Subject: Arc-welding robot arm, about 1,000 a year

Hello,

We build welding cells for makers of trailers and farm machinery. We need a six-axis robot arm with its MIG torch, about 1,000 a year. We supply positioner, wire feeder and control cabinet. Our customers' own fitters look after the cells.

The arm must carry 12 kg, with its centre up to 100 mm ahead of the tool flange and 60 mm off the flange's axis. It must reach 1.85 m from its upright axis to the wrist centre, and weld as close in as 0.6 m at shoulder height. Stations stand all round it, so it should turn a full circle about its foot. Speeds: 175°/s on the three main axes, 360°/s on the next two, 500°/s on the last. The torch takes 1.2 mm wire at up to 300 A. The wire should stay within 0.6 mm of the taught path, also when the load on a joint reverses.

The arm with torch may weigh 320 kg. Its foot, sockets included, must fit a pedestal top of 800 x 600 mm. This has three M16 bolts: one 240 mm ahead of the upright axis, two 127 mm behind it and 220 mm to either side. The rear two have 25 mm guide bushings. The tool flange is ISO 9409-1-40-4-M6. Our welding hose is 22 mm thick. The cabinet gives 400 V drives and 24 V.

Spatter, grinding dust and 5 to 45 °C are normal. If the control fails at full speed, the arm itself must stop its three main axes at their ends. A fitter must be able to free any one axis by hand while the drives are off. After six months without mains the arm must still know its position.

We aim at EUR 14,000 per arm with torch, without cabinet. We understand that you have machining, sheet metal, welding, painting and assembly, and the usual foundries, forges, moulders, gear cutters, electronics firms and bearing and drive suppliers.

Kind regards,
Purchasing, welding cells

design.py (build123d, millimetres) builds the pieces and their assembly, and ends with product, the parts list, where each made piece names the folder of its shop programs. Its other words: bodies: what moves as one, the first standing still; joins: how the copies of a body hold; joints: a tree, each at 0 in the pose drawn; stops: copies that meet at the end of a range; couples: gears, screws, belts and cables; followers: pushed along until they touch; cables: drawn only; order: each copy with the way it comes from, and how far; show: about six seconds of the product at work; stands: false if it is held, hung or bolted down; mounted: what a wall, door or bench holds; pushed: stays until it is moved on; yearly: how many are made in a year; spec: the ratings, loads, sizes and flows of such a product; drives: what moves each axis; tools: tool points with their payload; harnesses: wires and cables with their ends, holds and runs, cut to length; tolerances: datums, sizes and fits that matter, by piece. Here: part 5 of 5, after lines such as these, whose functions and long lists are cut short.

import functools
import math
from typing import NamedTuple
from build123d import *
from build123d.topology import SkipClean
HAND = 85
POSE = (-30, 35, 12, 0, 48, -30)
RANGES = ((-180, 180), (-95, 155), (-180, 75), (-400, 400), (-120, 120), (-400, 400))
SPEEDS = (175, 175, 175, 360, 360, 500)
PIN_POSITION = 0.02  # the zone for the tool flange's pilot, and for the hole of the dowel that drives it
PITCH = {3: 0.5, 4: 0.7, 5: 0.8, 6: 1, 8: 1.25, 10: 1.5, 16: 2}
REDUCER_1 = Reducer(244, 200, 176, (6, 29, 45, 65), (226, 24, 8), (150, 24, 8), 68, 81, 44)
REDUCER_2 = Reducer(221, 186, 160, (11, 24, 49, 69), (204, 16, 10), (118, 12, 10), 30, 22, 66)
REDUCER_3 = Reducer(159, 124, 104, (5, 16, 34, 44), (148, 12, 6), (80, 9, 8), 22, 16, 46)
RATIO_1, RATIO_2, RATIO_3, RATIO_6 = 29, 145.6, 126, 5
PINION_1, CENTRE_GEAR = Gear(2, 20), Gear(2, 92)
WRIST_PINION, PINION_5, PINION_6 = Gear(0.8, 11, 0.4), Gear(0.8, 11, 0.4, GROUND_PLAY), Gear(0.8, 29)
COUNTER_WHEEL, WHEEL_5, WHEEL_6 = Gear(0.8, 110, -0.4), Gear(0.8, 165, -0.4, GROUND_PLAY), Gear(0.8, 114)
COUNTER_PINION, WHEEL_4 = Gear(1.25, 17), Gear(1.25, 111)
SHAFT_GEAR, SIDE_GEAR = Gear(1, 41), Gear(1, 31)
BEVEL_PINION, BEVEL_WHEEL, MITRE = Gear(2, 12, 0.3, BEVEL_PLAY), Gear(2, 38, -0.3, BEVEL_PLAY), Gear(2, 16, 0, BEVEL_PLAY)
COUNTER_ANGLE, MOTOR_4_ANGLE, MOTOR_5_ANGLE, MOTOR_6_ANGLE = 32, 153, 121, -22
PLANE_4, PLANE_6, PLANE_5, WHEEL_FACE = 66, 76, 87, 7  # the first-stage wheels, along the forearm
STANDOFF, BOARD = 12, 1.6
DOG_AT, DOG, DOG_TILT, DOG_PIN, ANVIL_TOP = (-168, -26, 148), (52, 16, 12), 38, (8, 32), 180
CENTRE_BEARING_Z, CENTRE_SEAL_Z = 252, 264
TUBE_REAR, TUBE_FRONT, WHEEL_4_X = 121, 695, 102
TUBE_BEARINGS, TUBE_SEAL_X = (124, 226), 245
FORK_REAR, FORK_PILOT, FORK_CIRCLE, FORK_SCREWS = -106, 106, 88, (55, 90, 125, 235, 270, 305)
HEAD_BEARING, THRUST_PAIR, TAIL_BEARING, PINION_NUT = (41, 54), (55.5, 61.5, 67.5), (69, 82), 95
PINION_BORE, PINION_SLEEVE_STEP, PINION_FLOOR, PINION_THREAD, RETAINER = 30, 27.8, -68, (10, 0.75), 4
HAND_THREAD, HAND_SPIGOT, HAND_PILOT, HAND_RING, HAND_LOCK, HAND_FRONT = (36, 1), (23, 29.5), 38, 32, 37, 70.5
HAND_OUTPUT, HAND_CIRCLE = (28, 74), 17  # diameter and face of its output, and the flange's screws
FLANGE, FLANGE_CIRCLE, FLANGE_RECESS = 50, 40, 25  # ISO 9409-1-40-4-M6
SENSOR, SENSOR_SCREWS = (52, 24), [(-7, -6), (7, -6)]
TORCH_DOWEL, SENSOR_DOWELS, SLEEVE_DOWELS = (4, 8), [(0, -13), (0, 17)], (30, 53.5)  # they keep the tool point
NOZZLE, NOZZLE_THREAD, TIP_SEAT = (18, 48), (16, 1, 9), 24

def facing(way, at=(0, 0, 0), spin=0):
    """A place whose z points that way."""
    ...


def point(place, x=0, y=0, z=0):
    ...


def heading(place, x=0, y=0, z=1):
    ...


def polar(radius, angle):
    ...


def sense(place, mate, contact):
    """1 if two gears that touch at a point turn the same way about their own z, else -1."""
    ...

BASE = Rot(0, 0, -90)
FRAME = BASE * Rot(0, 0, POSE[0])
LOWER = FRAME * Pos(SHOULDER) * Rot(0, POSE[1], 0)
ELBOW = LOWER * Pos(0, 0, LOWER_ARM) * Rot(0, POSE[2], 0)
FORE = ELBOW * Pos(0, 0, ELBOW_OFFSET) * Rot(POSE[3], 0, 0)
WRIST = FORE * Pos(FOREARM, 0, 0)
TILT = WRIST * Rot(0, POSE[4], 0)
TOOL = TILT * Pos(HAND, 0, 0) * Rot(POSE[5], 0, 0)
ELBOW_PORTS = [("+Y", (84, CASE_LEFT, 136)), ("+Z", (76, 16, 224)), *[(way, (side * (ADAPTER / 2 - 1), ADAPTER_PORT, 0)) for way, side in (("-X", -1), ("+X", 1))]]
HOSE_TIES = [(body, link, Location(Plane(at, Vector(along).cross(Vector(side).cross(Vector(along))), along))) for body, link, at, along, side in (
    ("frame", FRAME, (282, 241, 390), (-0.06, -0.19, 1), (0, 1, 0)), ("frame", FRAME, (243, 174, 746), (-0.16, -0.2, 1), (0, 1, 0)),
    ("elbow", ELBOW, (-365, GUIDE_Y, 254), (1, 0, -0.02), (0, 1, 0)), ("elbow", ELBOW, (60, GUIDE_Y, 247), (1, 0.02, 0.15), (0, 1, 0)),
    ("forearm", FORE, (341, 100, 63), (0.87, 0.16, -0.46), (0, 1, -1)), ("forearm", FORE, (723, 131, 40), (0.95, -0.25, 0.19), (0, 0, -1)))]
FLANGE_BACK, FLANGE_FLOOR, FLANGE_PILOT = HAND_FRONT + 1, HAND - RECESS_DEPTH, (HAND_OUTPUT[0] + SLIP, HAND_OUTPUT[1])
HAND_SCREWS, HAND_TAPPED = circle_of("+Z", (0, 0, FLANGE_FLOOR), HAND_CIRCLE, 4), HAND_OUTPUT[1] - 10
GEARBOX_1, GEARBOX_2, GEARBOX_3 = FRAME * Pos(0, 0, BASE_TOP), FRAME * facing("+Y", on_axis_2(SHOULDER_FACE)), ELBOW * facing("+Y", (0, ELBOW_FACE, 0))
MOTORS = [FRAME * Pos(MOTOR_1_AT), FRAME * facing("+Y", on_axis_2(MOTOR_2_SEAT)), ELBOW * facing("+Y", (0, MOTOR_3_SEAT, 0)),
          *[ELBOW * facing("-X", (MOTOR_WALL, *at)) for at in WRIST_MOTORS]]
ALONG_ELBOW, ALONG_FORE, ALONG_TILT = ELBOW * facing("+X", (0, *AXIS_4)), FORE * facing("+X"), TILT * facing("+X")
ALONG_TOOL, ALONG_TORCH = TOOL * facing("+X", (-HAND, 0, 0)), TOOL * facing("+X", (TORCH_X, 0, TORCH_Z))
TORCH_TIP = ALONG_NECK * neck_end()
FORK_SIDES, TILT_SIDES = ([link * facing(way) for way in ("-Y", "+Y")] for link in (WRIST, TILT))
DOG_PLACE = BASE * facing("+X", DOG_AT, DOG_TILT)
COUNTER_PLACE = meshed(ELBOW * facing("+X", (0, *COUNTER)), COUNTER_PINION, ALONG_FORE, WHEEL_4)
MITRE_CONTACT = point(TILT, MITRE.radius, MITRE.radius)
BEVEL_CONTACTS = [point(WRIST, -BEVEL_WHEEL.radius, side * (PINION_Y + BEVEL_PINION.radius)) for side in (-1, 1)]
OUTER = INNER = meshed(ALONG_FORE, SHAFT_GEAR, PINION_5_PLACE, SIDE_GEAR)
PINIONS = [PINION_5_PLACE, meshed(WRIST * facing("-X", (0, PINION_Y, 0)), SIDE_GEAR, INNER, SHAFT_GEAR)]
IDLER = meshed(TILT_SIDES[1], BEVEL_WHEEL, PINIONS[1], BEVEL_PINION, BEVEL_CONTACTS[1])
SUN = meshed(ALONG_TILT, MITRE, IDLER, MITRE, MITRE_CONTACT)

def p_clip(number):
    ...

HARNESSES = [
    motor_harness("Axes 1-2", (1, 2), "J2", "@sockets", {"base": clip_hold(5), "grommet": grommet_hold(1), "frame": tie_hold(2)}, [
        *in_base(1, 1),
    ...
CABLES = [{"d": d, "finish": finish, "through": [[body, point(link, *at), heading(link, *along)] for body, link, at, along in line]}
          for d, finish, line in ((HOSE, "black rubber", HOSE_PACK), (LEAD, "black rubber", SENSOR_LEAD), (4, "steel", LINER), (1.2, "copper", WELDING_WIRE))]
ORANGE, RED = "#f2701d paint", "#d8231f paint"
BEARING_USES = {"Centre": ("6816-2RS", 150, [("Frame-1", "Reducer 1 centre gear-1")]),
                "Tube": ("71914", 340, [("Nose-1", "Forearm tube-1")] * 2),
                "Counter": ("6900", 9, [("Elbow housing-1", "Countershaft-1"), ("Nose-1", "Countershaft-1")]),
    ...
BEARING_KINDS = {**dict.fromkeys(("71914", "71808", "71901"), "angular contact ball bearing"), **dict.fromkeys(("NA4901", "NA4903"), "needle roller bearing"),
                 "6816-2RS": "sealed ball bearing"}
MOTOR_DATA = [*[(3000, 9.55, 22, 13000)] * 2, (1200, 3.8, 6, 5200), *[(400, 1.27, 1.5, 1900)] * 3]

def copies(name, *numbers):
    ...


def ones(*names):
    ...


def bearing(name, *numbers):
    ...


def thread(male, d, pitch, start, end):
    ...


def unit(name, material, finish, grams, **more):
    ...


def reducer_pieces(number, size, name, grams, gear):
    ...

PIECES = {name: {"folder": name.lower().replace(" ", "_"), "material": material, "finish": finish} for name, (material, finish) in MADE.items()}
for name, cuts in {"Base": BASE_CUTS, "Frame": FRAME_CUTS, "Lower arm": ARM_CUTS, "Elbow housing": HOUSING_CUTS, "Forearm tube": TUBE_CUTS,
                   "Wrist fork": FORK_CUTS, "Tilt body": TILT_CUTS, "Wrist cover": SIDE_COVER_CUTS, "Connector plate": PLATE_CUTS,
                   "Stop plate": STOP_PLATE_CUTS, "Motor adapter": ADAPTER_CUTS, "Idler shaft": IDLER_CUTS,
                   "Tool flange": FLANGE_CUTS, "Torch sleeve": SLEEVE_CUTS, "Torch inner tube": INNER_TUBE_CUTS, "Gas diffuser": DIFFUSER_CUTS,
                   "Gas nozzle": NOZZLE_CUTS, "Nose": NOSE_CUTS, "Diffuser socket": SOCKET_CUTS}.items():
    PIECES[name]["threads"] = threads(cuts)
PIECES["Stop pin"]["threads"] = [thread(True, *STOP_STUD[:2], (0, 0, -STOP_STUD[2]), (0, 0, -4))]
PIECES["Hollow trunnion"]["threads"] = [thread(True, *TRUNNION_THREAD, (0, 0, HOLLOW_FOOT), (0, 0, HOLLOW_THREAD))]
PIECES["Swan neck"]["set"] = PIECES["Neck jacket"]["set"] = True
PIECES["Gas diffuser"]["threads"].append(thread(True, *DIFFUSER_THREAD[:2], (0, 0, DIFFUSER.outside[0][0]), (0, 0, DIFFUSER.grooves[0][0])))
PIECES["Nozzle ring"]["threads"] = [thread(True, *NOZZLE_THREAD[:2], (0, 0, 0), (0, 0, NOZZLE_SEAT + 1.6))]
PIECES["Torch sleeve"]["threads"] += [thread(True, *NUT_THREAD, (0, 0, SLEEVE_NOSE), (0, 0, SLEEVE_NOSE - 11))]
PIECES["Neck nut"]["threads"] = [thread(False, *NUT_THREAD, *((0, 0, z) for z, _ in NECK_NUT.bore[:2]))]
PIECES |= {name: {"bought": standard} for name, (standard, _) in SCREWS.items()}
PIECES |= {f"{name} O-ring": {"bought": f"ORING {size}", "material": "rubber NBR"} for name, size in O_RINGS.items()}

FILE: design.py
for name, (number, grams, _) in BEARING_USES.items():
    kind = f"{BEARING_KINDS.get(number, 'BEARING')} {number}"
    PIECES |= {f"{name} bearing {ring}": unit(kind, "bearing steel", "steel", round(share * grams, 1)) for ring, share in (("outer", 0.65), ("inner", 0.35))}
for number, (watts, rated, brake, grams) in enumerate(MOTOR_DATA, 1):
    kind = f"AC servo motor for axis {number}, 400 V {watts} W {rated} N m, with resolver and 24 V brake of {brake} N m"
    PIECES |= {f"Motor {number}": unit(kind, "aluminium", ORANGE, 0.75 * grams), f"Motor {number} rotor": unit(kind, "steel", "steel", 0.25 * grams)}
PIECES |= {
    # The reducers have the ratings of catalogue sizes 120, 125 and 42; heights and screw circles are made to order
    **reducer_pieces(1, REDUCER_1, "hollow cycloidal reducer 29:1, 1176 N m, with main bearings for 3920 N m", (5600, 10400, 3200), "centre"),
    **reducer_pieces(2, REDUCER_2, "cycloidal reducer 145.6:1, 1225 N m, with main bearings", (4900, 8800, 150), "input"),
    **reducer_pieces(3, REDUCER_3, "cycloidal reducer 126:1, 412 N m, with main bearings", (2300, 3200, 50), "input"),
    # The reducer of axis 6 has the ratings of catalogue size 47; its spigot and input shaft are made to order
    **{f"Reducer 6 {part}": unit("sealed planetary reducer 5:1, 22 N m, play 3 arcmin, with preloaded output bearings for 42 N m", "steel", finish, grams, **more)
       for part, finish, grams, more in (
           ("case", ORANGE, 270, {"threads": [thread(True, *HAND_THREAD, *((0, 0, z) for z in HAND_SPIGOT))]}),
           ("carrier", "steel", 180, {"threads": [thread(False, 4, PITCH[4], (x, y, HAND_OUTPUT[1]), (x, y, HAND_TAPPED)) for x, y, _ in HAND_SCREWS]}),
           ("input gear", "steel", 80, {}))},
    "Bevel pinion": unit("hardened spiral bevel pinion shaft, module 2, 12 teeth, splined", "steel", "steel", 95,
                         threads=[thread(True, *PINION_THREAD, (0, 0, PINION_NUT), (0, 0, PINION_NUT + 4.3))]),
    "Bevel wheel": unit("hardened spiral bevel gear, module 2, 38 teeth", "steel", "steel", 220),
    "Pinion nut": unit("slotted lock nut DIN 981 KM0, M10x0.75", "steel", "bright steel", 4.3, threads=[thread(False, *PINION_THREAD, (0, 0, 0), (0, 0, 4))]),
    "Mitre gear": unit("hardened mitre gear, module 2, 16 teeth, hexagon bore 13", "steel", "steel", 29),
    **{name: unit(f"rotary shaft seal {size}, type A, nbr", "rubber", "black rubber", grams) for name, size, grams in (
        ("Sleeve seal", "65 x 85 x 10", 45), ("Tube seal", "80 x 100 x 10", 55), ("Shaft seal", "24 x 37 x 7", 9), ("Tilt seal", "40 x 47 x 4", 4))},
    "Inner seal": unit("rotary shaft seal 10 x 14 x 3, type G, nbr", "rubber", "black rubber", 0.5),
    "Sealing washer": unit("bonded seal washer 6.7 x 11 x 1, steel with nbr lip", "steel", "zinc steel", 0.4),
    "Tube shim": unit("shim ring DIN 988 70 x 90 x 0.5", "steel", "bright steel", 9.8),

    "Mitre shim": unit("shim ring DIN 988 15 x 21 x 0.5", "steel", "bright steel", 0.66),
    "Idler bush": unit("wrapped plain bush ISO 3547 8 x 10 x 8, bronze", "bronze", "bronze", 2),
    "Damper spacer": unit("spacer sleeve 6.4 x 9 x 4, steel", "steel", "zinc steel", 1),
    "Hose strap": unit("hook-and-loop strap 16 x 200", "PA6", "black plastic", 3, flexible=True),
    "Hose tie": unit("cable tie 7.6 x 150", "PA6", "black plastic", 1.6, flexible=True),
    **{name: unit(kind, "spring steel", "blackened spring steel", grams) for name, kind, grams in (
        ("Small circlip", "shaft circlip DIN 471 10 x 1, groove 9.6 x 1.1", 0.4), ("Mitre circlip", "shaft circlip DIN 471 12 x 1, groove 11.5 x 1.1", 0.5),
        ("Counter circlip", "shaft circlip DIN 471 15 x 1, groove 14.3 x 1.1", 0.7), ("Torch circlip", "shaft circlip DIN 471 18 x 1.2, groove 17 x 1.3", 1.1),
        ("Large circlip", "shaft circlip DIN 471 20 x 1.2, groove 19 x 1.3", 1.3))},
    "Sealing cap": unit("sealing cap VK 19 x 6, nbr on steel", "rubber", "black rubber", 2),
    **{f"Needle {part}": unit("caged needle bearing DIN 618, 10 x 14 x 10", "steel", "bright steel", grams) for part, grams in (("cup", 2.25), ("cage", 1.84))},
    "Thrust washer": unit("bronze thrust washer 10 x 19 x 0.8", "bronze", "bronze", 1.4),
    "Earth lock washer": unit("serrated lock washer DIN 6798 A 5.3", "spring steel", "zinc steel", 0.25),
    "Oil plug": unit("screw plug DIN908 M10x1, short, with bonded seal, hexagon socket 5", "steel", ORANGE, 6, threads=[thread(True, 10, 1, (0, 0, 0), (0, 0, -6))]),
    "Standoff": unit("hexagon standoff M3 x 12, female-female, 5.5 across flats, brass", "brass", "brass", 2.1, threads=[thread(False, 3, 0.5, (0, 0, 0), (0, 0, STANDOFF))]),
    "P-clip": unit("P-clip 16 mm, band 12 wide, rubber-lined steel, M5", "zinc steel", "zinc steel", 6.8),
    "P-clip liner": unit("P-clip 16 mm, band 12 wide, rubber-lined steel, M5", "rubber", "black rubber", 1.7),
    "Small P-clip": unit("P-clip 11 mm, band 12 wide, rubber-lined steel, M5", "zinc steel", "zinc steel", 5.6),
    "Small P-clip liner": unit("P-clip 11 mm, band 12 wide, rubber-lined steel, M5", "rubber", "black rubber", 1.2),
    "Large P-clip": unit("P-clip 34 mm, band 12 wide, rubber-lined steel, M5", "zinc steel", "zinc steel", 11.5),
    "Large P-clip liner": unit("P-clip 34 mm, band 12 wide, rubber-lined steel, M5", "rubber", "black rubber", 3.5),
    "Battery": unit("primary lithium battery pack ER34615, 3.6 V 17 Ah, with fuse, lead and plug", "PVC", "blue plastic", 110),
    "Earth bar": unit("brass earth terminal bar, 7 ways to 4 mm2", "brass", "brass", 45),
    "Release button": unit("guarded push button for boards, with panel seal, 12 mm, two pins at 5.08, 24 V 5 A", "PA6", "black plastic", 4),
    "Power socket": unit("heavy-duty connector size 16 B, bulkhead housing, 32 pins and earth, 500 V 16 A", "aluminium", "grey paint", 190),
    "Signal socket": unit("M23 flange connector, 12 pins, 160 V 8 A", "brass", "nickel", 45),
    "Collision sensor": unit("torch collision sensor, ISO 9409-1-40, normally closed, 24 V", "aluminium", "#8a7a58 anodised aluminium", 180,
                             threads=[thread(False, 6, 1, (*at, SENSOR[1]), (*at, SENSOR[1] - 13)) for at in SENSOR_SCREWS]),
    "Neck sleeving": unit("braided silica sleeving 10 x 0.6, for 1000 C", "fabric", "white fabric", 3),
    "Nozzle insulator": unit("ceramic insulating washer 10.2 x 14.6 x 3, alumina", "ceramic", "white ceramic", 0.95),
    "Gas valve": unit("solenoid valve for shielding gas, 24 V DC 8 W, with hose fittings", "aluminium", "#33352c paint", 650),
    "Contact tip": unit("MIG contact tip M6, 28 long, 1.2 mm wire", "copper", "copper", 10, threads=[thread(True, 6, 1, (0, 0, 0), (0, 0, -6))])}

BODIES = {
    "base": ones("Base"),
    "stop dog": ones("Stop dog"),
    "frame": [*ones("Frame", "Reducer 1 case", "Reducer 1 O-ring", "Sleeve seal", "Stop pin", "Motor 1", "Motor 2", "Reducer 2 case", "Reducer 2 O-ring",
                    "Harness grommet"),
              *copies("Reducer 1 screw"), *copies("Reducer 2 screw"), *copies("Main motor screw"), *copies("Main motor O-ring", 1, 2),
              *copies("Oil plug", 1, 2, 3, 4), *copies("Cable bracket", 1, 2), *copies("Bracket screw", 1, 2)],
    "lower arm": [*ones("Lower arm", "Reducer 2 carrier", "Reducer 3 carrier", "Bumper"), *copies("Shoulder screw"), *copies("Elbow screw"),
                  *copies("Damper", 1, 2, 3, 4), *copies("Damper spacer", 1, 2, 3, 4, 5), *copies("Damper washer"), *copies("Damper screw"),
                  *copies("Sealing cap", 1, 2), *copies("Hub O-ring", 1, 2), *p_clip(2), *p_clip(3), *copies("Clip screw", 2, 3)],
    "elbow": [*ones("Elbow housing", "Nose", "Rear cover", "Reducer 3 case", "Reducer 3 O-ring", "Motor adapter", "Motor 3", "Motor 3 O-ring", "Motor 4",
                    "Motor 5", "Motor 6", "Stop plate", "Tube seal", "Guide floor", "Gas valve"), *copies("Guide cheek", 1, 2), *copies("Hose strap", 1, 2),
              *copies("Wrist motor O-ring", 1, 2, 3), *copies("Oil plug", 5, 6, 7, 8), *p_clip(4), "Clip screw-4", "Cable bracket-3", "Bracket screw-3",
              *[c for name in ("Reducer 3 screw", "Motor 3 screw", "Nose dowel", "Nose screw", "Rear cover screw", "Stop plate screw", "Wrist motor screw",
                               "Guide screw", "Valve screw") for c in copies(name)]],
    "forearm": [*ones("Forearm tube", "Axis 4 wheel", "Tube shim", "Wrist fork", "Wrist O-ring", "Bearing retainer"), *copies("Oil plug", 9, 10, 12),
                *copies("Sealing washer", *range(1, 7)), *ones("Long pinion sleeve", "Short pinion sleeve"),
                *[c for name in ("Wrist cover", "Cover O-ring", "Tilt seal", "Shaft seal", "Bearing spacer") for c in copies(name, 1, 2)],
                *[c for name in ("Wheel screw", "Wrist screw", "Retainer screw", "Wrist cover screw") for c in copies(name)]],
    "tilt": [*ones("Tilt body", "Drive trunnion", "Trunnion O-ring", "Trunnion dowel", "Hollow trunnion", "Hollow trunnion O-ring", "Trunnion shim", "Idler bush",
                   "Bevel shim", "Bevel wheel", "Reducer 6 case", "Reducer 6 O-ring", "Reducer 6 set screw"), *copies("Trunnion screw"), *copies("Wheel dowel", 1, 2)],
    "tool": [*ones("Tool flange", "Reducer 6 carrier", "Carrier dowel", "Flange dowel", "Collision sensor", "Torch holder", "Torch sleeve", "Torch bush",
                   "Torch inner tube", "Torch washer", "Torch circlip", "Index pin", "Neck fitting", "Neck O-ring", "Neck boot", "Neck nut", "Swan neck",
                   "Neck sleeving", "Neck jacket", "Diffuser socket", "Nozzle ring", "Nozzle insulator", "Gas diffuser", "Contact tip", "Gas nozzle"),
             *[c for name in ("Flange screw", "Tool screw", "Holder screw", "Holder dowel", "Sleeve screw", "Sleeve dowel") for c in copies(name)]],
    "centre gear": ones("Reducer 1 centre gear"),
    "rotor 1": ones("Motor 1 rotor"),
    **{f"rotor {k}": ones(f"Motor {k} rotor", f"Reducer {k} input gear") for k in (2, 3)},
    **{f"rotor {k}": ones(f"Motor {k} rotor") for k in (4, 5, 6)},
    "countershaft": ones("Countershaft", "Counter wheel", "Counter circlip"),
    "outer shaft": [*ones("Outer shaft", "Axis 5 wheel", "Axis 5 gear", "Inner seal"), *copies("Large circlip", 1, 2), *copies("Needle cup", 1, 2)],
    "inner shaft": [*ones("Inner shaft", "Axis 6 wheel", "Axis 6 gear"), *[c for name in ("Small circlip", "Thrust washer", "Needle cage") for c in copies(name, 1, 2)]],
    **{f"pinion {k + 4}": [f"Bevel pinion-{k}", f"Pinion spacer-{k}", f"Side gear {k + 4}-1", f"Pinion nut-{k}"] for k in (1, 2)},
    "sun": ["Reducer 6 input gear-1", "Mitre gear-2", "Mitre shim-2", "Mitre circlip-2"],
    "idler": [*ones("Idler shaft", "Mitre gear", "Mitre shim", "Mitre circlip"), "Bevel shim-2", "Bevel wheel-2", *copies("Idler screw"), *copies("Wheel dowel", 3, 4)]}
for k, (body, _, _) in enumerate(HOSE_TIES, 1):
    BODIES[body].append(f"Hose tie-{k}")
RING_SEATS = [(f"{name} bearing {ring}-{k}", host) for name, (_, _, hosts) in BEARING_USES.items()
              for k, pair in enumerate(hosts, 1) for ring, host in zip(("outer", "inner"), pair)]
for ring, host in RING_SEATS:
    next(body for body in BODIES.values() if host in body).append(ring)

SLIDING_RINGS = [*ones("Centre bearing outer", "Tube bearing inner"), *copies("Counter bearing outer", 1, 2), *copies("Pinion bearing outer", 1, 2),
                 "Shaft bearing outer-2"]
# Seals, caps and dowels are sold oversize, and drawn at their nominal sizes
JOINS = [*[[*pair, "press"] for pair in (
    *[pair for pair in RING_SEATS if pair[0] not in SLIDING_RINGS],
    ("Sleeve seal-1", "Frame-1"), ("Harness grommet-1", "Frame-1"), ("Tube seal-1", "Nose-1"), ("Inner seal-1", "Outer shaft-1"),
    ("Trunnion dowel-1", "Drive trunnion-1"), ("Dog pin-1", "Base-1"), ("Cable sleeve-1", "Base-1"), ("Idler bush-1", "Tilt body-1"),
    ("Flange dowel-1", "Tool flange-1"), ("Carrier dowel-1", "Reducer 6 carrier-1"), ("Index pin-1", "Torch inner tube-1"),
    *[pair for k in (1, 2) for pair in (
        (f"Tilt seal-{k}", "Wrist fork-1"), (f"Shaft seal-{k}", "Forearm tube-1"), (f"Needle cup-{k}", "Outer shaft-1"), (f"Sealing cap-{k}", "Lower arm-1"),
        (f"Nose dowel-{k}", "Elbow housing-1"), (f"Wheel dowel-{k}", "Drive trunnion-1"), (f"Wheel dowel-{k + 2}", "Idler shaft-1"),
        (f"Holder dowel-{k}", "Torch holder-1"), (f"Sleeve dowel-{k}", "Torch holder-1"))],
    # The hubs are tight on their pilots, and on the flanks of their splines and hexagons.
    ("Counter wheel-1", "Countershaft-1"), ("Mitre gear-1", "Idler shaft-1"), ("Mitre gear-2", "Reducer 6 input gear-1"),
    *[pair for k, shaft in ((5, "Outer shaft-1"), (6, "Inner shaft-1"))
      for pair in ((f"Axis {k} wheel-1", shaft), (f"Axis {k} gear-1", shaft), (f"Side gear {k}-1", f"Bevel pinion-{k - 4}"))])],
    *[[f"Reducer {k} input gear-1", f"Motor {k} rotor-1", "glue"] for k in (2, 3)],
    ["Torch bush-1", "Torch sleeve-1", "glue"], ["Torch inner tube-1", "Torch bush-1", "glue"],  # epoxy for 180 degrees C
    *[[f"{clip} circlip-{k}", host, "snap"] for clip, k, host in (
        ("Large", 1, "Outer shaft-1"), ("Large", 2, "Outer shaft-1"), ("Counter", 1, "Countershaft-1"), ("Small", 1, "Inner shaft-1"), ("Small", 2, "Inner shaft-1"),
        ("Mitre", 1, "Idler shaft-1"), ("Mitre", 2, "Reducer 6 input gear-1"), ("Torch", 1, "Torch inner tube-1"))],
    *[[f"Guide cheek-{k}", "Guide floor-1", "weld"] for k in (1, 2)],  # MAG stitch welds
    *[[f"Hose strap-{k}", "Guide floor-1", "tie"] for k in (1, 2)],
    ["Battery-1", "Large P-clip liner-1", "clamp"],
    *[["Swan neck-1", end, "solder"] for end in ones("Neck fitting", "Diffuser socket")], ["Nozzle ring-1", "Neck jacket-1", "solder"],  # silver brazed by flame
    *[[f"Release button-{k}", "Brake release board-1", "solder"] for k in range(1, 7)]]

LINKS = ["base", "frame", "lower arm", "elbow", "forearm", "tilt", "tool"]
AXES = [GEARBOX_1, GEARBOX_2, GEARBOX_3, ALONG_FORE * Pos(0, 0, TUBE_BEARINGS[1]), TILT_SIDES[1], ALONG_TOOL]
# body: what carries it, its axis
SHAFTS = {"centre gear": ("frame", FRAME * Pos(0, 0, CENTRE_BEARING_Z)), "countershaft": ("elbow", COUNTER_PLACE * Pos(0, 0, PLANE_4)),
          **{f"rotor {k}": ("frame" if k < 3 else "elbow", place) for k, place in enumerate(MOTORS, 1)},
          "outer shaft": ("forearm", OUTER * Pos(0, 0, TUBE_REAR)), "inner shaft": ("forearm", INNER * Pos(0, 0, TUBE_REAR)),
          "pinion 5": ("forearm", PINIONS[0]), "pinion 6": ("forearm", PINIONS[1]), "idler": ("tilt", IDLER), "sun": ("tilt", SUN)}
TURNS_ABOUT = {**{f"axis {k}": place for k, place in enumerate(AXES, 1)}, **{name: place for name, (_, place) in SHAFTS.items()}, "stop dog": DOG_PLACE}


def hinge(name, on, moves, **more):
    return {"name": name, "type": "hinge", "on": on, "moves": moves, "at": point(TURNS_ABOUT[name]), "axis": heading(TURNS_ABOUT[name]), **more}


def mesh(follows, gear, copy, drive, mate, mate_copy, contact=None):
    own, other = TURNS_ABOUT[follows], TURNS_ABOUT[drive]
    ratio = sense(own, other, contact or tuple((own.position + other.position) / 2)) * mate.teeth / gear.teeth
    return {"follows": follows, "drive": drive, "ratio": ratio, "between": [copy, mate_copy]}


# The wrist is coupled: motor 5 also turns with axis 4, and motor 6 with axes 4 and 5. The controller adds these shares.
COUPLES = [
    {"follows": "centre gear", "drive": "axis 1", "ratio": -RATIO_1, "between": ones("Reducer 1 centre gear", "Reducer 1 carrier"), "unit": True},
    mesh("rotor 1", PINION_1, "Motor 1 rotor-1", "centre gear", CENTRE_GEAR, "Reducer 1 centre gear-1"),
    {"follows": "rotor 2", "drive": "axis 2", "ratio": RATIO_2, "between": ones("Reducer 2 input gear", "Reducer 2 carrier"), "unit": True},
    {"follows": "rotor 3", "drive": "axis 3", "ratio": -RATIO_3, "between": ones("Reducer 3 input gear", "Reducer 3 carrier"), "unit": True},
    mesh("countershaft", COUNTER_PINION, "Countershaft-1", "axis 4", WHEEL_4, "Axis 4 wheel-1"),
    mesh("rotor 4", WRIST_PINION, "Motor 4 rotor-1", "countershaft", COUNTER_WHEEL, "Counter wheel-1"),
    mesh("pinion 5", BEVEL_PINION, "Bevel pinion-1", "axis 5", BEVEL_WHEEL, "Bevel wheel-1", BEVEL_CONTACTS[0]),
    mesh("outer shaft", SHAFT_GEAR, "Axis 5 gear-1", "pinion 5", SIDE_GEAR, "Side gear 5-1"),
    mesh("rotor 5", WRIST_PINION, "Motor 5 rotor-1", "outer shaft", WHEEL_5, "Axis 5 wheel-1"),
    {"follows": "sun", "drive": "axis 6", "ratio": RATIO_6, "between": ones("Reducer 6 input gear", "Reducer 6 carrier"), "unit": True},
    mesh("idler", MITRE, "Mitre gear-1", "sun", MITRE, "Mitre gear-2", MITRE_CONTACT),
    mesh("pinion 6", BEVEL_PINION, "Bevel pinion-2", "idler", BEVEL_WHEEL, "Bevel wheel-2", BEVEL_CONTACTS[1]),
    mesh("inner shaft", SHAFT_GEAR, "Axis 6 gear-1", "pinion 6", SIDE_GEAR, "Side gear 6-1"),
    mesh("rotor 6", PINION_6, "Motor 6 rotor-1", "inner shaft", WHEEL_6, "Axis 6 wheel-1")]

# Motor to joint: 133, 146, 126, 65, 36 and 47 to 1. Axes 1 to 3 stay within the reducer's rating and 80% of motor times ratio.
# The controller limits the wrist's torques to what its gears bear.
TORQUES = [(980, 2450), (1110, 3060), (380, 1030), (45, 110), (30, 65), (12, 28)]
DRIVES = [{"joint": f"axis {k}", "by": ones(f"Motor {k}", f"Motor {k} rotor"), "rated": rated, "peak": peak, "speed": speed, "brake": True,
           **({"with": f"axis {k - 1}"} if k > 4 else {})} for k, ((rated, peak), speed) in enumerate(zip(TORQUES, SPEEDS), 1)]


def put(link, way, travel, *lots):
    """One step for each copy or list of copies, all coming from that side of a link."""
    return [{"put": [lot] if isinstance(lot, str) else lot, "from": heading(link * facing(way)), "travel": travel} for lot in lots]


def group(name, first, *rest):
    return {"group": name, "steps": [{"put": [first] if isinstance(first, str) else first}, *rest]}


def motor(number):
    return ones(f"Motor {number}", f"Motor {number} rotor")


WRIST_ORDER = [
    group("hand drive", ones("Reducer 6 case", "Reducer 6 carrier", "Reducer 6 input gear"),
          *put(TILT, "-X", 40, "Reducer 6 O-ring-1", "Mitre shim-2", "Mitre gear-2", "Mitre circlip-2")),
    group("hand", "Tilt body-1", *put(TILT, "+Y", 35, "Idler bush-1"), *put(TILT, "+X", 45, "@hand drive"), *put(TILT, "-Z", 15, "Reducer 6 set screw-1"),
          *put(TILT, "+X", 30, "Carrier dowel-1", "Tool flange-1", copies("Flange screw"))),
    # The tilt bearings are pressed on their trunnions by the inner rings; the fork is warmed to 70 degrees C to let the outer rings slide in.
    group("trunnion", "Drive trunnion-1", *put(TILT, "+Y", 30, bearing("Tilt", 1), "Trunnion dowel-1", "Trunnion O-ring-1"),
          *put(TILT, "-Y", 20, copies("Wheel dowel", 1, 2))),
    group("idler", "Hollow trunnion-1", *put(WRIST, "-Y", 30, "Trunnion shim-1", bearing("Tilt", 2)),
          *put(WRIST, "+Y", 55, bearing("Idler", 2), "Idler shaft-1", copies("Wheel dowel", 3, 4)),
          *put(WRIST, "-Y", 50, bearing("Idler", 1), "Mitre shim-1", "Mitre gear-1", "Mitre circlip-1", "Hollow trunnion O-ring-1")),
    *[group(f"pinion {k}", f"Bevel pinion-{k}", *put(WRIST, "-X", 70, bearing("Needle", k), f"Bearing spacer-{k}", bearing("Pinion", 2 * k - 1), bearing("Pinion", 2 * k),
                                                     f"Pinion spacer-{k}", *rest))
      for k, rest in ((1, ["Long pinion sleeve-1", bearing("Tail", 1)]), (2, ["Short pinion sleeve-1"]))],
    group("wrist", "Wrist fork-1",
          *put(WRIST, "-X", 90, "@pinion 1", "@pinion 2", "Bearing retainer-1", copies("Retainer screw"), ones("Side gear 5", "Side gear 6"), copies("Pinion nut", 1, 2)),
          *put(WRIST, "-Y", 40, "Tilt seal-1"), *put(WRIST, "+Y", 40, "Tilt seal-2"),
          *put(WRIST, "+X", 100, "@hand"),
          *put(WRIST, "-Y", 60, "@trunnion", "Bevel shim-1", "Bevel wheel-1", copies("Trunnion screw")),
          *put(WRIST, "+Y", 70, "@idler", "Bevel shim-2", "Bevel wheel-2", copies("Idler screw"), "Oil plug-12"),
          *[step for k, way in ((1, "-Y"), (2, "+Y")) for step in (
              group(f"cover {k}", f"Wrist cover-{k}", *put(FORK_SIDES[k - 1], "-Z", 15, f"Cover O-ring-{k}")),
              *put(WRIST, way, 30, f"@cover {k}", copies("Wrist cover screw", *range(8 * k - 7, 8 * k + 1)), f"Oil plug-{k + 8}"))])]
UPPER_ARM_ORDER = [
    group("counter", "Countershaft-1", *put(ELBOW, "-X", 30, "Counter wheel-1", "Counter circlip-1", bearing("Counter", 1)), *put(ELBOW, "+X", 15, bearing("Counter", 2))),
    # The front bearing is pressed on the tube by its inner ring, and the nose is warmed to go over it.
    group("tubular shaft", "Forearm tube-1", *put(ELBOW, "-X", 160, "Tube seal-1", bearing("Tube", 2), "Nose-1"),
          *put(ELBOW, "-X", 60, bearing("Tube", 1), "Shaft seal-1", bearing("Shaft", 1), "Tube shim-1", "Axis 4 wheel-1", copies("Wheel screw")),
          *put(ELBOW, "+X", 640, "Outer shaft-1"), *put(ELBOW, "+X", 50, "Shaft seal-2", bearing("Shaft", 2), ["Needle cup-2", "Needle cage-2"], "Wrist O-ring-1"),
          *put(ELBOW, "-X", 50, ones("Needle cup", "Needle cage"), "Inner seal-1", "Axis 5 wheel-1", "Large circlip-1"),
          *put(ELBOW, "+X", 50, "Axis 5 gear-1", "Large circlip-2"), *put(ELBOW, "+X", 680, "Inner shaft-1"),
          *put(ELBOW, "-X", 30, "Thrust washer-1", "Axis 6 wheel-1", "Small circlip-1"), *put(ELBOW, "+X", 30, "Thrust washer-2", "Axis 6 gear-1", "Small circlip-2"),
          # The countershaft passes beside the wheels, is moved into mesh, and slides into its seat.
          {"put": ["@counter"], "path": [heading(ELBOW, -6.5, 0, 0), heading(ELBOW, 0, *polar(2.5, COUNTER_ANGLE)), heading(ELBOW, -80, 0, 0)]}),
    group("elbow drive", motor(3), *put(ELBOW, "-Y", 60, "Motor 3 O-ring-1", "Reducer 3 input gear-1", "Motor adapter-1"),
          *put(ELBOW, "+Y", 180, copies("Motor 3 screw"))),
    *WRIST_ORDER,
    group("upper arm", "Elbow housing-1",
          *put(ELBOW, "+X", 60, copies("Nose dowel"), "@tubular shaft", copies("Nose screw"), "@wrist"),
          *[{"put": [f"{name}-{k}"], "path": [heading(FORE, -30, 0, 0), heading(FORE, 0, *polar(150, angle))]}
            for k, angle in enumerate(FORK_SCREWS, 1) for name in ("Sealing washer", "Wrist screw")],
          *put(ELBOW, "-X", 180, copies("Wrist motor O-ring", 1, 2, 3), motor(4), motor(5), motor(6), copies("Wrist motor screw")),
          *put(ELBOW, "-Y", 240, "@elbow drive", "Reducer 3 O-ring-1", ones("Reducer 3 case", "Reducer 3 carrier"), copies("Reducer 3 screw")),
          *put(ELBOW, "-Y", 40, "Stop plate-1", copies("Stop plate screw")), *put(ELBOW, "-X", 80, "Cable bracket-3", "Bracket screw-3"),
          *[step for k, (way, _) in enumerate(ELBOW_PORTS, 5) for step in put(ELBOW, way, 50, f"Oil plug-{k}")])]
TORCH_ORDER = [
    group("guide", "Guide floor-1", *put(ELBOW, "-Y", 20, "Guide cheek-1"), *put(ELBOW, "+Y", 20, "Guide cheek-2")),
    *put(ELBOW, "+Z", 60, "@guide", copies("Guide screw")), *put(ELBOW, "+Y", 70, "Gas valve-1", copies("Valve screw")),
    *[{"put": [strap], "in_place": "tied"} for strap in (*copies("Hose strap", 1, 2), *copies("Hose tie", *range(1, len(HOSE_TIES) + 1)))],
    *put(TOOL, "+X", 40, "Flange dowel-1", "Collision sensor-1", copies("Tool screw")),
    group("conductor", "Swan neck-1", *put(TOOL, "-X", 20, "Neck fitting-1"), *put(TORCH_TIP, "+Z", 10, "Diffuser socket-1")),
    group("brazed jacket", "Neck jacket-1", *put(TORCH_TIP, "+Z", 30, "Nozzle ring-1")),
    group("union", "Neck boot-1", *put(TOOL, "+X", 50, "Neck nut-1")),
    group("jacket", "@brazed jacket", *put(TOOL, "-X", 50, "@union")),
    # Both tubes are still straight when they are threaded; the neck is bent before its diffuser goes in.
    group("neck", "@conductor", *put(TOOL, "-X", 20, "Neck O-ring-1"),
          {"put": ["Neck sleeving-1"], "along": "Swan neck-1"}, {"put": ["@jacket"], "along": "Neck sleeving-1"},
          *put(TORCH_TIP, "+Z", 40, "Nozzle insulator-1", "Gas diffuser-1")),
    group("torch core", "Torch inner tube-1", *put(TOOL, "-X", 90, "Torch bush-1"), *put(TOOL, "+X", 10, "Index pin-1")),
    group("holder", "Torch holder-1", *put(TOOL, "-X", 10, copies("Holder dowel")), *put(TOOL, "+Z", 10, copies("Sleeve dowel"))),
    group("torch", "Torch sleeve-1", *put(TOOL, "+X", 90, "@torch core"), *put(TOOL, "-X", 30, "Torch washer-1", "Torch circlip-1"),
          *put(TOOL, "-Z", 50, "@holder", copies("Sleeve screw"))),
    *put(TOOL, "+X", 60, "@torch", copies("Holder screw"), "@neck"), *put(TORCH_TIP, "+Z", 60, "Contact tip-1", "Gas nozzle-1")]
ORDER = [
    {"put": ["Base-1"]}, *put(BASE, "+Z", 160, "Cable sleeve-1", ones("Sleeve O-ring", "Drain O-ring"), "Stop dog-1"),
    *put(BASE, "-X", 260, "Dog pin-1"), *put(BASE, "+Y", 60, "Oil plug-11"),
    # The centre gear stands on the press's table to take its bearing. The outer ring, whose load doesn't turn, then slides into the frame.
    group("centre gear", "Reducer 1 centre gear-1", *put(FRAME, "+Z", 20, bearing("Centre", 1))),
    group("turret", "Frame-1", *put(FRAME, "-Z", 110, "Sleeve seal-1", "@centre gear", "Reducer 1 O-ring-1",
                                    ones("Reducer 1 case", "Reducer 1 carrier"), copies("Reducer 1 screw"), "Stop pin-1")),
    *put(BASE, "+Z", 160, "@turret"),
    *put(BASE, "-Z", 170, copies("Base washer"), copies("Base screw")),
    *put(FRAME, "-Y", 90, "Reducer 2 O-ring-1", ones("Reducer 2 case", "Reducer 2 carrier"), copies("Reducer 2 screw"), "Cable bracket-1", "Bracket screw-1"),
    *put(FRAME, "+Z", 240, "Oil plug-4", "Main motor O-ring-1", motor(1), copies("Main motor screw", 1, 2, 3, 4)),
    group("shoulder drive", motor(2), *put(FRAME, "-Y", 50, "Reducer 2 input gear-1", "Main motor O-ring-2")),
    *put(FRAME, "+Y", 240, copies("Oil plug", 1, 2, 3), "@shoulder drive", copies("Main motor screw", 5, 6, 7, 8), "Cable bracket-2", "Bracket screw-2"),
    group("lower arm", "Lower arm-1",
          *put(LOWER, "+Y", 50, copies("Hub O-ring", 1, 2), *[copies(name, 1, 2, 3, 4) for name in ("Damper", "Damper spacer", "Damper washer", "Damper screw")]),
          *put(LOWER, "+X", 40, "Bumper-1", "Damper spacer-5", "Damper washer-5", "Damper screw-5"),
          *put(LOWER, "-Y", 120, copies("Sealing cap", 1, 2))),
    *put(LOWER, "-Y", 150, "@lower arm", copies("Shoulder screw")),
    *UPPER_ARM_ORDER, *put(LOWER, "+Y", 60, "@upper arm"), *put(LOWER, "-Y", 110, copies("Elbow screw")),
    group("boards", "Board cover-1", *put(BASE, "-Z", 20, copies("Standoff", *range(1, 9))), *put(BASE, "+Z", 20, copies("Standoff screw")),
          group("brake board", "Brake release board-1", *put(BASE, "+Z", 10, copies("Release button", *range(1, 7)))),
          *put(BASE, "-Z", 30, "@brake board", "Measurement board-1", copies("Board screw"))),
    group("sockets", "Connector plate-1", *put(BASE, "-X", 40, "Power socket-1", "Signal socket-1", copies("Power socket screw"), copies("Signal socket screw")),
          group("earth", "Earth screw-1", *put(BASE, "-X", 20, "Earth lock washer-1")), *put(BASE, "+X", 30, "@earth"), *put(BASE, "-X", 20, "Earth nut-1"),
          *put(BASE, "+X", 30, "Earth bar-1", copies("Earth bar screw"))),
    # The harnesses are drawn in from below, plug after plug, with the base's floor and hatch open; clips and grommet are then closed round them.
    *put(BASE, "-X", 40, "Plate gasket-1", "@sockets", copies("Plate screw")),
    *put(BASE, "+Z", 160, p_clip(1), p_clip(5), copies("Clip screw", 1, 5)),
    group("battery", ones("Large P-clip", "Large P-clip liner"), *put(BASE, "+X", 50, "Battery-1")), *put(BASE, "+Z", 160, "@battery", "Large clip screw-1"),
    {"put": ["Harness grommet-1"], "path": [heading(FRAME, 0, 0, 16), heading(FRAME, 0, -200, 0)]},
    *put(LOWER, "-Y", 40, p_clip(2), p_clip(3), copies("Clip screw", 2, 3)), *put(ELBOW, "+X", 20, p_clip(4), "Clip screw-4"),
    *put(BASE, "+Z", 50, "Cover gasket-1", "@boards", copies("Board cover screw")),
    *put(BASE, "-Z", 40, "Bottom O-ring-1", "Bottom cover-1", copies("Bottom screw")),
    *put(ELBOW, "-X", 300, "Rear cover-1", copies("Rear cover screw")),
    *TORCH_ORDER]


def move(seconds, *angles):
    return {"move": {f"axis {k}": angle for k, angle in enumerate(angles, 1)}, "seconds": seconds}


product = {
    "name": "Six-axis arc-welding robot, 12 kg / 1.85 m",
    "yearly": 1000,
    "pieces": PIECES,
    "bodies": BODIES,
    "joins": JOINS,
    "tolerances": {"Tool flange": {"datums": [(0, -FLANGE_CIRCLE / 2, HAND)],
                                   "features": [{"at": (0, 0, FLANGE_BACK + 1), "d": FLANGE_PILOT[0], "position": PIN_POSITION},
                                                {"at": (0, HAND_CIRCLE / 2, FLANGE_FLOOR - 2), "d": TORCH_DOWEL[0], "position": PIN_POSITION}]}},
    "joints": [*[hinge(f"axis {k + 1}", LINKS[k], LINKS[k + 1], range=[end - POSE[k] for end in RANGES[k]]) for k in range(6)],
               *[hinge(name, on, name) for name, (on, _) in SHAFTS.items()],
               hinge("stop dog", "base", "stop dog", range=[-2 * DOG_TILT, 0], holds_by="load")],  # the pin tips it, and it falls on an anvil
    "stops": [{"joint": "stop dog", "at": at, "between": ["Stop dog-1", "Base-1"]} for at in (0, -2 * DOG_TILT)],
    "followers": [{"joint": "stop dog", "between": ["Stop dog-1", "Stop pin-1"], "pushed": True}],
    "couples": COUPLES,
    "drives": DRIVES,
    "tools": [{"on": "Tool flange-1", "at": point(TOOL), "payload_kg": 12}],
    # Supplies, all from the controller's cabinet, where they are fused, through the base's two sockets:
    #   400 V, three phases for each motor from its own drive: 7.5 A (axes 1, 2), 3.2 A (3), 1.2 A (4 to 6), three times that for seconds.
    #   24 V, 3.1 A for the brakes: RELEASE from the cabinet's contactor, or a button on the brake release board. They fall on without it.
    #   With the cabinet dead, a portable 24 V battery feeds the buttons through the power socket's PB and NB.
    #   24 V, 0.1 A for the measurement board, which excites and reads the six resolvers; with mains off, a fused 3.6 V pack does so in pulses:
    #   1.9 mA in the mean, so that its 17 Ah last for ten months without mains.
    # It works in a fenced cell. The gates, and the stop buttons on cabinet and pendant, open the contactors of drives and brakes.
    "harnesses": HARNESSES,
    "cables": CABLES,
    "order": ORDER,
    "show": [move(1, -8, 12, -6, -20, 0, -25), {**move(2.2, 40, 12, -6, 20, 0, 25), "steady": True}, move(0.8, 45, -25, 5, 0, -35, 0),
             move(1.6, 175, -30, 20, 45, 15, 70), move(1.6, 0, 0, 0, 0, 0, 0)],
    "stands": False,
    "mounted": ["Base-1"],
    "spec": {"grams": 289000, "volts": 400, "mates": [["Tool flange-1", "PCD 40"]],  # 284 kg, and 5 kg of welding gear
             "flows": [{"of": "argon", "bar": 0.5, "in": point(ALONG_TORCH, z=10), "out": point(TORCH_TIP, 3.5, 0, NOZZLE[1] - 1), "bore": 1.5}]},
}
